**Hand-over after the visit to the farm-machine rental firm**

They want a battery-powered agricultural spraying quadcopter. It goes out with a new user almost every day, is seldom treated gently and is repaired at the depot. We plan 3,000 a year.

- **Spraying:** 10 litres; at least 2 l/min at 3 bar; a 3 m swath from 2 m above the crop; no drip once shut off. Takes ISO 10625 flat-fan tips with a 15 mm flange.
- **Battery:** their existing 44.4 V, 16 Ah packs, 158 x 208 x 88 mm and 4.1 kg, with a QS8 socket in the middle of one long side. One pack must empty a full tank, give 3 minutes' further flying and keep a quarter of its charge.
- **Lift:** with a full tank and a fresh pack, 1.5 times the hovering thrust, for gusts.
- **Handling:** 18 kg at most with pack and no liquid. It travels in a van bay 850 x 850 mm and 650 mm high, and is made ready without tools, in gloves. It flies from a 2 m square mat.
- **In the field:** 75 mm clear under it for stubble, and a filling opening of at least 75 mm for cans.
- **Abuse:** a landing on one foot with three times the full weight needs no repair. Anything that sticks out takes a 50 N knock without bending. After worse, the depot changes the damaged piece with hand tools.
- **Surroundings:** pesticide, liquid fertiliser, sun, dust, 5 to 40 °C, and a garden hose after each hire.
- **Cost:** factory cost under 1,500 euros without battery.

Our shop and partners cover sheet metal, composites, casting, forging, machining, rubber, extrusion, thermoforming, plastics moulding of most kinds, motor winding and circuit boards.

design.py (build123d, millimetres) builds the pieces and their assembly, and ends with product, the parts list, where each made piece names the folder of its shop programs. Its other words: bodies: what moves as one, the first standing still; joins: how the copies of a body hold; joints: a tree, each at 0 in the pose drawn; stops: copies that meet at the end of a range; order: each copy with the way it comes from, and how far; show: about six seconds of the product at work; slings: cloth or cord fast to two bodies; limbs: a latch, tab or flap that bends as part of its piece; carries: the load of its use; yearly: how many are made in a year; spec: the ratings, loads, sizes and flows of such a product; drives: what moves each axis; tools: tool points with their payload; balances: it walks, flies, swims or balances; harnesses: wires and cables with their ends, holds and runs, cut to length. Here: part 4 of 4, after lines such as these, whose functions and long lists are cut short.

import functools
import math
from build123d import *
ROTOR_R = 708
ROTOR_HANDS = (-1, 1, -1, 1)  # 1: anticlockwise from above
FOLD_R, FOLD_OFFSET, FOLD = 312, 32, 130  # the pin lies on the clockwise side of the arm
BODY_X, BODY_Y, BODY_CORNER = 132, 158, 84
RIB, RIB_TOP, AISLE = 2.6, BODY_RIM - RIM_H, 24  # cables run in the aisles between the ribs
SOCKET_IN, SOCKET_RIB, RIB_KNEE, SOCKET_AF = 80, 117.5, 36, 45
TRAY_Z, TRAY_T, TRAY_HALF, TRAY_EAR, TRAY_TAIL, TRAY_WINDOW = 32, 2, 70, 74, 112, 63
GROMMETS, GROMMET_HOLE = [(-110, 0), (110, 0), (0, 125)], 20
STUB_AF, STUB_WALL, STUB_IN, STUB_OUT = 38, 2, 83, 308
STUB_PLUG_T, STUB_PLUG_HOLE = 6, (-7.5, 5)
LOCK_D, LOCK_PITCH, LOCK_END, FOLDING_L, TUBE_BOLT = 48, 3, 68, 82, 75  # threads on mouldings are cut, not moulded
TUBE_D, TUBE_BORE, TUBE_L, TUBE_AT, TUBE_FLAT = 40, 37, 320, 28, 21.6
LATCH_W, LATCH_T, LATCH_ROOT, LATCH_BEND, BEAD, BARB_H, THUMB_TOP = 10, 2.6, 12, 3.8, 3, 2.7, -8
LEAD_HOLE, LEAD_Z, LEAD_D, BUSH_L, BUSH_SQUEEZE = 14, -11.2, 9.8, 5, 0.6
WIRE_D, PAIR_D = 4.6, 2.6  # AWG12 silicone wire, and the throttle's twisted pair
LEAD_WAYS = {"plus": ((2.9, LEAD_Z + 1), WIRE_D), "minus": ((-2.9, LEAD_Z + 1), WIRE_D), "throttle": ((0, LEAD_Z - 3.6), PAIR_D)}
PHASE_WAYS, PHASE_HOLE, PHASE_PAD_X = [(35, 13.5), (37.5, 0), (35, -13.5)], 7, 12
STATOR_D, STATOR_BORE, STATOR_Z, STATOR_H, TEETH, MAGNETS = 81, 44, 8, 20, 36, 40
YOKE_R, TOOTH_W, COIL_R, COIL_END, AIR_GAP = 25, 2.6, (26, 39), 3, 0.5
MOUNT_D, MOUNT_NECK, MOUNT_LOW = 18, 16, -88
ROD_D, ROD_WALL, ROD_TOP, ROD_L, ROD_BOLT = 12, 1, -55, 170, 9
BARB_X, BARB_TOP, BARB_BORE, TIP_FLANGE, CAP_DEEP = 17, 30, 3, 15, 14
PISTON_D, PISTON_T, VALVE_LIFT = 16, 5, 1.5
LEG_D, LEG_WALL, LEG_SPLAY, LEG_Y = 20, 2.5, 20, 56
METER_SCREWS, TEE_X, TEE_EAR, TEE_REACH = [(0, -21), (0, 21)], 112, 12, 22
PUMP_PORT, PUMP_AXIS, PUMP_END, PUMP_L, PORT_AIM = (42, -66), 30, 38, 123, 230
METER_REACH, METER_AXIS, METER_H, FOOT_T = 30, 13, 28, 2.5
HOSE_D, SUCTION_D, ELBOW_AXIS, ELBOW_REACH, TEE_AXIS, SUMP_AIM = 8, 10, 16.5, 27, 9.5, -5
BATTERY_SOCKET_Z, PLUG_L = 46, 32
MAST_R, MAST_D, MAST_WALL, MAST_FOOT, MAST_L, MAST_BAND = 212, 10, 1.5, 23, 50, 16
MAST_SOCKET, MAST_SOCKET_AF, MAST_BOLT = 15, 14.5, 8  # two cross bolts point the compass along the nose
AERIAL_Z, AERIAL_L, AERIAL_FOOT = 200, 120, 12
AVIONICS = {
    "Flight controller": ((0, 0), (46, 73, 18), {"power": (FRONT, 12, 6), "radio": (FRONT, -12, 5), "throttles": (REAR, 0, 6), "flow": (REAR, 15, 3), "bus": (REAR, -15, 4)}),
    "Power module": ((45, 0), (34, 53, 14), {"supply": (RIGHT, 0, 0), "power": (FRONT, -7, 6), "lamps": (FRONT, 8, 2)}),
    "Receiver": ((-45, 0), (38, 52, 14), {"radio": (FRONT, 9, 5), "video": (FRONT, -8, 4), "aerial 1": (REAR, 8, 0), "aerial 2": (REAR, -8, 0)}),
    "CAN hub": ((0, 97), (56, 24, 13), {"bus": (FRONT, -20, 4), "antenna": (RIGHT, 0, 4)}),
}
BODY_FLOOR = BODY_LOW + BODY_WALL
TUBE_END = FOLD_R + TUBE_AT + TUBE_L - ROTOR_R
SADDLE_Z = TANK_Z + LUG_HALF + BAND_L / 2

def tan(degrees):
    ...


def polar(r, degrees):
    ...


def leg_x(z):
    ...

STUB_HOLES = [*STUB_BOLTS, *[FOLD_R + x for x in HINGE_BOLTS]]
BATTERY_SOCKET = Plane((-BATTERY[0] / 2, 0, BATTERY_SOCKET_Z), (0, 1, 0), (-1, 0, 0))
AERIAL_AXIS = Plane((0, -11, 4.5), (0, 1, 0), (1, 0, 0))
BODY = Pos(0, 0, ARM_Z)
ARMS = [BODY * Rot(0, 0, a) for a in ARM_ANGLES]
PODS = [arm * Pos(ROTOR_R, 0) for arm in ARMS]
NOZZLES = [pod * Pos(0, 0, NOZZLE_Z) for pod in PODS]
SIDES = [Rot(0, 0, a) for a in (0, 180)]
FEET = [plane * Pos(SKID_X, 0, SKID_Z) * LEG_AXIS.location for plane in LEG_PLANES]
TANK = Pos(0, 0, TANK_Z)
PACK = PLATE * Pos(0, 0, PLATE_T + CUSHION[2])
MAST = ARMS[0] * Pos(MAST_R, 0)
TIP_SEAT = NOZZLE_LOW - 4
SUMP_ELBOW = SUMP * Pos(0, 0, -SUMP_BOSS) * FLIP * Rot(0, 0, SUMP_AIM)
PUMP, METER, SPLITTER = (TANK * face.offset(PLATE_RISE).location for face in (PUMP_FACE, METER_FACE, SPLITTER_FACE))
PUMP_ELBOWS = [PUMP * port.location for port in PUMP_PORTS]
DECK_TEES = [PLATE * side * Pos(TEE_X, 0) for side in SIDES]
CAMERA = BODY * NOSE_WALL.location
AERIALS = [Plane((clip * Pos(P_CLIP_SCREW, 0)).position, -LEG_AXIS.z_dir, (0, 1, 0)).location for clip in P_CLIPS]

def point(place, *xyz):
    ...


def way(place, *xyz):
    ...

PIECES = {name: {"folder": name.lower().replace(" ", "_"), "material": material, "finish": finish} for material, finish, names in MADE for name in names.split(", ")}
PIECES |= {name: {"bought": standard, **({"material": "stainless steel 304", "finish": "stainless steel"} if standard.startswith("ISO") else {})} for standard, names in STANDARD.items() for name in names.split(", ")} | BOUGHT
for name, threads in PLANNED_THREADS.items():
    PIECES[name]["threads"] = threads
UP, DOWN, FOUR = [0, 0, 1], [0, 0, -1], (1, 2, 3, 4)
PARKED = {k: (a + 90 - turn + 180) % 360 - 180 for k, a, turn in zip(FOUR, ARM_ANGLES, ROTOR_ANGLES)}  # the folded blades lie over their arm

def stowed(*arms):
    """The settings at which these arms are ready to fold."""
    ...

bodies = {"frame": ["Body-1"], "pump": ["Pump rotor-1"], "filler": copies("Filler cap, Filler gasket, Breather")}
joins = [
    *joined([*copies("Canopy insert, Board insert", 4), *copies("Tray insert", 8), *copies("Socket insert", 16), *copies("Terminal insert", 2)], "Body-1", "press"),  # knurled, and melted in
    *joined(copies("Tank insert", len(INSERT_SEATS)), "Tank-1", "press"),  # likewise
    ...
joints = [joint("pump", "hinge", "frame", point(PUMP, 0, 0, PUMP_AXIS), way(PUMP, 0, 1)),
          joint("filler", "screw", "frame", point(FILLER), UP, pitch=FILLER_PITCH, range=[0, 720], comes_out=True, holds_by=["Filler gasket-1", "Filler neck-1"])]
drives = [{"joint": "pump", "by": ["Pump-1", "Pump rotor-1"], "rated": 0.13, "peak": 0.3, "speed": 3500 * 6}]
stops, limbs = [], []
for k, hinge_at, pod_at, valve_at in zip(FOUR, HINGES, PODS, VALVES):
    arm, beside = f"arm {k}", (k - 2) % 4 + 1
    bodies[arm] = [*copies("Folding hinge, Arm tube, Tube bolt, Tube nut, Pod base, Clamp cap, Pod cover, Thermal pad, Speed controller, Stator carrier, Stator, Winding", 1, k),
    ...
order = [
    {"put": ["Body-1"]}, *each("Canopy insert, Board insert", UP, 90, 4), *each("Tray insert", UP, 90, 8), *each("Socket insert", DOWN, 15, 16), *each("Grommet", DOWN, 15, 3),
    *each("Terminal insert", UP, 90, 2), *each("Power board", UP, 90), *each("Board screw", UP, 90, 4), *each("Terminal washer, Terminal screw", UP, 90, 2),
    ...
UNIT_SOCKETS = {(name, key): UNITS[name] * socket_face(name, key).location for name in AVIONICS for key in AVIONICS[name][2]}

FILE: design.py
CAN, USB = [("CANH", "yellow", 0.05), ("CANL", "white", 0.05)], [("D+", "green", 0.02), ("D-", "white", 0.02)]


def five_volts(amps):
    return [("+5V", "red", amps), ("GND", "black", amps)]


def end(copy, by, place, at=(), out=(), **words):
    return {"on": copy, "by": by, "at": point(place, *at), "out": way(place, *out), **words}


def on_board(ref, copy="Power board-1", **words):
    return {"board": copy, "ref": ref, **words}


def on_unit(name, key):
    place, pins = UNIT_SOCKETS[name, key], AVIONICS[name][2][key][2]
    return end(f"{name}-1", f"{'CLIK-Mate' if key == 'power' else 'JST GH'} {pins}" if pins else "lead", place, row=way(place, 1, 0))


def hold(place, at, along, **words):
    return {"at": point(place, *at), "along": way(place, *along), **words}


def via(place, *points):
    return [point(place, *xyz) for xyz in points]


def lead(name, after, a, b, run, holds=None, cover=None, **content):
    """A harness with two ends."""
    run = ["a", *run, "b"]
    return {"name": name, "after": after, "ends": {"a": a, "b": b}, "holds": holds or {}, "runs": [{"via": run, "cover": cover} if cover else run], **content}


def pin_to_pin(nets, a="a", b="b", first=1):
    return [[net, f"{a}.{first + n}", f"{b}.{n + 1}", f"AWG26 {colour} silicone", amps] for n, (net, colour, amps) in enumerate(nets)]


def cable(kind, d, nets=()):
    return [{"kind": kind, "d": d, "from": "a", "to": "b", **({"cores": [[net, str(n), str(n), colour, amps] for n, (net, colour, amps) in enumerate(nets, 1)]} if nets else {})}]


def hose(name, d, after, a, b, run, holds=None):
    return lead(name, after, a, b, run, holds, cables=cable("clear PU hose", d))


def port(copy, place, x, y, z):
    return end(copy, "fitting", place, (x, y, z), (x, y, 0))


def arm_lead(k, arm, pod):
    """Soldered in the pod on the bench, and drawn to length with the arm folded; opening the arm pushes the spare length into the tube."""
    pads = {name: on_board(f"J{n}", f"Speed controller-{k}", out=way(pod, -1, y, -0.4)) for n, (name, y) in enumerate(zip(LEAD_WAYS, (0, 0, 0.5)), 1)}
    plugs = {name: on_board(f"J{n}", keyed="each reaches only the socket at its own arm", after=f"Stub plug-{k}") for name, n in (("power", k), ("signal", k + 4))}
    ways = {f"{name} way": hold(pod, (TUBE_END, *spot), (-1, 0), by=f"Lead bush-{k}") for name, (spot, d) in LEAD_WAYS.items()}
    slack = [(ROTOR_R + TUBE_END - 50 - 21 * n, *polar(11, -90 + 66 * n)) for n in range(10)]
    beside_bolts = [(r, -10, 0) for r in (FOLD_R + TUBE_BOLT, *reversed(STUB_HOLES[1:]))]
    return {"name": f"Arm lead {k}", "after": f"Controller screw-{2 * k}", "ends": pads | plugs,
            "holds": {**ways, "fork": hold(pod, (TUBE_END - 25, 0, LEAD_Z), (-1, 0)),
                      "root": hold(arm, (STUB_IN + STUB_PLUG_T / 2, *STUB_PLUG_HOLE), (-1, 0), by=f"Stub plug-{k}", after=f"Stub plug-{k}")},
            "runs": [*[[name, length, f"{name} way", 25.5, "fork"] for name, length in zip(pads, (20.8, 20.8, 31))], {"via": ["fork", 592, *via(arm, *slack, *beside_bolts), "root"], "cover": "braid"},
                     ["root", 72, *via(arm, (50, -2, 15)), "power"], ["root", 52, "signal"]],
            "wires": [["+BAT", "power.2", "plus.1", "AWG12 red silicone", 18.5], ["GND", "power.1", "minus.1", "AWG12 black silicone", 18.5]],
            "cables": [{"kind": "2x0.08 twisted pair cable", "d": PAIR_D, "from": "signal", "to": "throttle",
                        "cores": [[f"M{k}>THROTTLE", "1", "1", "white", 0.01], ["GND>RETURN", "2", "2", "black", 0.01]]}]}


def phase_lead(k, pod, n):
    (x, y), phase, colour = PHASE_WAYS[n], "ABC"[n], ("blue", "yellow", "orange")[n]
    return lead(f"Phase lead {k}{phase}", f"Controller screw-{2 * k}", end(f"Winding-{k}", "lead", pod, (x, y, STATOR_Z - COIL_END), DOWN),
                on_board(f"J{n + 4}", f"Speed controller-{k}", out=DOWN), [54, *via(pod, ((x + PHASE_PAD_X) / 2, y, -20))],
                wires=[[f"PH{phase}", "a.1", "b.1", f"AWG12 {colour} silicone", 19]])


def arm_hose(k, arm, pod):
    tee, s, r = (k + 1) // 2, (-1) ** k, HOSE_D / 2 + 0.2
    holds = {"root": hold(arm, (MAST_R - 28, 0, -STUB_AF / 2 - r), (1, 0), tie=f"Stub-{k}"), "rod": hold(pod, (-ROD_D / 2 - r, 0, MOUNT_LOW - 34), DOWN, tie=f"Spray rod-{k}"),
             **{name: hold(arm, (FOLD_R + FOLDING_L + x, 0, -TUBE_D / 2 - r), (1, 0), tie=f"Arm tube-{k}") for name, x in (("inner", 35), ("outer", 180))}}
    return hose(f"Arm hose {k}", HOSE_D, "Satellite antenna-1", port(f"Hose tee-{tee}", DECK_TEES[tee - 1], 0, s * TEE_REACH, TEE_AXIS),
                end(f"Nozzle body-{k}", "fitting", NOZZLES[k - 1], (-BARB_X, 0, BARB_TOP)),
                [205, *via(SIDES[tee - 1], (105, s * 90, 385)), "root", 262, *via(arm, (FOLD_R - 58, 0, -52), (FOLD_R + 10, 0, -64)), "inner", 145.3, "outer", 180, "rod", 88], holds)


def aerial_lead(k, s):
    place = AERIALS[k - 1] * AERIAL_AXIS.location
    holds = {name: hold(Location(), (s * leg_x(z), LEG_Y + LEG_D / 2 + 1, z), (s * tan(LEG_SPLAY), 0, -1), tie=f"Leg-{k + 1}") for name, z in (("high", 375), ("low", 265))}
    inside = via(BODY, (-45 + 8 * s, 50, 41), (-40 + 3 * s, 100, 41), (-20, 120 + 3 * s, 36), (3 * s, 122, 0), (3 * s, 122, -44), (15 * s, 118, -58), (85 * s, 92, -58))
    return lead(f"Aerial lead {k}", "Receiver-1", on_unit("Receiver", f"aerial {k}") | {"by": "SMA"}, end(f"Aerial-{k}", "lead", place, (0, 0, -AERIAL_FOOT), DOWN),
                [360, *inside, "high", 130, [s * leg_x(SADDLE_Z), LEG_Y + 28, SADDLE_Z], "low", 60], holds, cables=cable("RG178 coax", 1.8))


def patch_lead(name, a, b, key, length, points, nets):
    return lead(name, "Receiver-1", on_unit(a, key), on_unit(b, key), [length, *via(BODY, *points)], cover="twisted", wires=pin_to_pin(nets))


THROTTLES = [*[(f"M{k}", colour, 0.01) for k, colour in zip(FOUR, ("white", "yellow", "green", "blue"))], ("PUMP", "orange", 0.01), ("GND", "black", 0.05)]
PUMP_NETS = [("+PUMP", "red", 1.4), ("GND", "black", 1.4), ("PUMP", "white", 0.01), ("GND", "blue", 0.5)]
METER_NETS = [*five_volts(0.02), ("FLOW", "yellow", 0.01)]
# Sealed plug pairs, so that pump, meter and tank come off without opening the body: one on the tank, one on a leg
PUMP_PAIR, METER_PAIR = TANK * Plane((127.5, 147.5, 0), z_dir=(1, -1, 0.8)).location, FEET[0] * Pos(0, LEG_D / 2 + 6, 232)
harnesses = [
    *[arm_lead(*args) for args in zip(FOUR, ARMS, PODS)],
    *[phase_lead(k, pod, n) for k, pod in zip(FOUR, PODS) for n in range(3)],
    {"name": "Battery lead", "after": "Terminal screw-2",
     "ends": {**{name: on_board(ref, by="ring M5", out=way(BODY, -1, 0, 1), row=UP) for name, ref in (("plus", "J9"), ("minus", "J10"))},
              "plug": end("Battery-1", "XT90", PACK * BATTERY_SOCKET.location, (0, 0, PLUG_L), drawn="Battery plug-1", row=[0, 1, 0], amps=110, mm2=16, fitted_in_place=True, after="Battery plug-1")},
     "holds": {"floor": hold(BODY, (*GROMMETS[0], BODY_FLOOR), DOWN, by="glue", on="Grommet-1")},
     "runs": [["plus", 77, *via(BODY, (-85, -5, -8)), "floor"], ["minus", 77, *via(BODY, (-85, 5, -8)), "floor"], ["floor", 135, *via(BODY, (-150, 0, -95)), "plug"]],
     "wires": [["+BAT", "plug.2", "plus.1", "AWG6 red silicone", 75], ["GND", "plug.1", "minus.1", "AWG6 black silicone", 75]]},
    lead("Pump tail", "Satellite antenna-1", end("Pump-1", "lead", PUMP, (0, PUMP_END, PUMP_AXIS + 14), (0, 1)), end("Tank-1", "M12 4", PUMP_PAIR, out=DOWN, mates="Pump lead.pump"),
         [135], cables=cable("4x0.5 cable", 5, PUMP_NETS)),
    {"name": "Pump lead", "after": "Satellite antenna-1", "ends": {"pump": end("Tank-1", "M12 4", PUMP_PAIR, mates="Pump tail.b"), "power": on_board("J11"), "signal": on_board("J12")},
     "holds": {"leg": hold(FEET[1], (-LEG_D / 2 - 2.6, 0, 378), UP, tie="Leg-2"), "floor": hold(BODY, (0, GROMMETS[2][1] + 5, BODY_FLOOR), UP, by="glue", on="Grommet-3")},
     "runs": [{"via": ["pump", 115, "leg", 195, *via(BODY, (90, 85, -60), (18, 128, -60)), "floor"], "cover": "sleeve"},
              ["floor", 120, *via(BODY, (-10, 110, -5), (-12, 70, 5)), "power"], ["floor", 115, *via(BODY, (10, 110, -10), (9, 70, -8)), "signal"]],
     "wires": [["+PUMP", "power.2", "pump.1", "AWG20 red silicone", 1.4], ["GND", "power.1", "pump.2", "AWG20 black silicone", 1.4],
               ["PUMP", "signal.1", "pump.3", "AWG22 white silicone", 0.01], ["GND", "signal.2", "pump.4", "AWG22 black silicone", 0.5]]},
    lead("Throttle lead", "Board screw-4", on_board("J14"), on_unit("Flight controller", "throttles") | {"after": "Receiver-1"}, [85, *via(BODY, (0, 56, 30))], wires=pin_to_pin(THROTTLES)),
    lead("Power module lead", "Receiver-1", on_board("J13"), on_unit("Power module", "supply"), [80, *via(BODY, (78, 0, 25))],
         wires=[["GND", "a.1", "b.1", "AWG20 black silicone", 0.4], ["+PMU", "a.2", "b.2", "AWG20 red silicone", 0.4]]),
    patch_lead("Controller supply", "Power module", "Flight controller", "power", 55, [(26, -54, 41)], [*five_volts(0.8), *five_volts(0.8), *CAN]),
    patch_lead("Radio lead", "Receiver", "Flight controller", "radio", 55, [(-25, -54, 41)], [*five_volts(0.7), ("SBUS", "yellow", 0.01), ("TX", "white", 0.01), ("RX", "green", 0.01)]),
    patch_lead("Hub lead", "CAN hub", "Flight controller", "bus", 50, [(-18, 60, 48)], [*five_volts(0.25), *CAN]),
    {"name": "Camera lead", "after": "Receiver-1", "ends": {"camera": end("Camera-1", "lead", CAMERA, out=DOWN), "video": on_unit("Receiver", "video"), "lamps": on_unit("Power module", "lamps")},
     "holds": {"fork": hold(BODY, (0, -95, 36), (0, 1))},
     "runs": [{"via": ["camera", 75, "fork"], "cover": "sleeve"}, {"via": ["fork", 100, *via(BODY, (-45, -68, 42)), "video"], "cover": "twisted"}, ["fork", 100, *via(BODY, (45, -68, 42)), "lamps"]],
     "wires": [*pin_to_pin([*five_volts(0.3), *USB], "camera", "video"), *pin_to_pin([("+12V", "red", 0.5), ("GND", "black", 0.5)], "camera", "lamps", 5)]},
    lead("Satellite lead", "Receiver-1", end("Satellite antenna-1", "lead", MAST, (-MAST_SOCKET_AF / 2 - 1.8, 0, MAST_FOOT + MAST_L), DOWN), on_unit("CAN hub", "antenna"),
         [38, "mast", 115, *via(BODY, (156, -112, 12)), "wall", 115, *via(BODY, (122, -14, -70)), "floor", 140, *via(BODY, (110, 10, 28)), "rib", 85, *via(BODY, (66, 94, 38))],
         {"mast": hold(MAST, (-MAST_SOCKET_AF / 2 - 1.8, 0, MAST_FOOT + MAST_SOCKET - 2), (-0.1, 0.5, -1), tie="Mast foot-1"), "wall": hold(BODY, (BODY_X + 0.8, -52, -22), (0, 0.6, -0.8), by="tape", on="Body-1"),
          "floor": hold(BODY, (GROMMETS[1][0], -6, BODY_FLOOR), UP, by="glue", on="Grommet-2"), "rib": hold(ARMS[1], (SOCKET_RIB, -25, RIB_TOP + 1.7), (0, 1), by="tape", on="Body-1")},
         cables=cable("4x0.08 screened cable", 3.2, [*five_volts(0.2), *CAN])),
    lead("Meter tail", "Receiver-1", end("Flow meter-1", "lead", METER, (0, 17, METER_H - 4), (0, 1)), end("Leg-1", "M8 3", METER_PAIR, out=DOWN, mates="Meter lead.a"), [105],
         cables=cable("3x0.08 cable", 2.6, METER_NETS)),
    lead("Meter lead", "Receiver-1", end("Leg-1", "M8 3", METER_PAIR, mates="Meter tail.b"), on_unit("Flight controller", "flow"),
         [110, [leg_x(SADDLE_Z) + 6, 28 - LEG_Y, SADDLE_Z], "high", 105, "floor", 130, *via(BODY, (100, 14, 25)), "tray", 60, *via(BODY, (28, 56, 41))],
         {"high": hold(Location(), (leg_x(360), LEG_D / 2 + 1.5 - LEG_Y, 360), (-tan(LEG_SPLAY), 0, 1), tie="Leg-1"),
          "floor": hold(BODY, (GROMMETS[1][0], 6, BODY_FLOOR), UP, by="glue", on="Grommet-2"), "tray": hold(BODY, (58, 41, TRAY_Z + TRAY_T + 1.4), (-1, 0.5), by="tape", on="Tray-1")},
         cables=cable("3x0.08 cable", 2.6, METER_NETS)),
    aerial_lead(1, 1), aerial_lead(2, -1),
    hose("Sump hose", SUCTION_D, "@tank", port("Hose elbow-1", SUMP_ELBOW, ELBOW_REACH, 0, ELBOW_AXIS), port("Flow meter-1", METER, -METER_REACH, 0, METER_AXIS), [140]),
    hose("Suction hose", SUCTION_D, "@tank", port("Flow meter-1", METER, METER_REACH, 0, METER_AXIS), port("Hose elbow-2", PUMP_ELBOWS[0], ELBOW_REACH, 0, ELBOW_AXIS), [116]),
    hose("Delivery hose", SUCTION_D, "@tank", port("Hose elbow-3", PUMP_ELBOWS[1], ELBOW_REACH, 0, ELBOW_AXIS), port("Splitter-1", SPLITTER, TEE_REACH, 0, TEE_AXIS), [55]),
    *[hose(f"Riser {k}", HOSE_D, "@tank", port("Splitter-1", SPLITTER, 0, s * TEE_REACH, TEE_AXIS), port(f"Hose tee-{k}", DECK_TEES[k - 1], TEE_REACH, 0, TEE_AXIS),
           [length, *via(TANK, (s * 135, 18, -110), (s * 170, 5, -10))]) for k, s, length in ((1, 1, 345), (2, -1, 260))],
    *[arm_hose(*args) for args in zip(FOUR, ARMS, PODS)],
]

SPIN = 6 * 360
product = {
    "name": "Crop-spraying quadcopter, 10 litres",
    "yearly": 3000,
    "pieces": PIECES,
    "bodies": bodies,
    "joins": joins,
    "joints": joints,
    "stops": stops,
    "limbs": limbs,
    "slings": [["Tether-1", "frame", "filler"]],
    "drives": drives,
    "tools": [{"on": "Tank-1", "at": point(TANK, 0, -25, -45), "payload_kg": 10}],
    "balances": True,
    "carries": [{"on": ["Tank-1"], "newtons": 100}],
    "harnesses": harnesses,
    "order": order,
    "show": [
        {"light": True, "seconds": 0.3},
        {"move": {"pump": 360, **{f"valve {k}": VALVE_LIFT for k in FOUR}, **{f"rotor {k}": hand * 360 for k, hand in zip(FOUR, ROTOR_HANDS)}}, "seconds": 0.8, "steady": True},
        {"move": {"pump": SPIN, **{f"rotor {k}": hand * (SPIN - 360) for k, hand in zip(FOUR, ROTOR_HANDS)}}, "seconds": 2, "steady": True},
        {"move": {**{f"valve {k}": 0 for k in FOUR}, **{f"rotor {k}": hand * SPIN + PARKED[k] for k, hand in zip(FOUR, ROTOR_HANDS)}}, "seconds": 0.8},
        {"move": {name: angle for name, angle in stowed(*FOUR).items() if not name.startswith("rotor")}, "seconds": 1},
        {"move": {**{f"arm {k}": -FOLD for k in FOUR}, **{f"latch {k}": LATCH_BEND for k in FOUR}}, "seconds": 1.6},
        {"move": {f"latch {k}": 0 for k in FOUR}, "seconds": 0.2},
    ],
    "spec": {
        "grams": 16500,
        "volts": 44.4,
        "size": [None, None, 567],
        "flows": [{"of": "water", "bar": 3, "in": point(NOZZLES[0], -BARB_X, 0, BARB_TOP - 2), "out": point(NOZZLES[0], 0, 0, TIP_SEAT - 2),
                   "open": {"valve 1": VALVE_LIFT}, "shut": {"valve 1": 0}, "bore": 1}],
    },
}
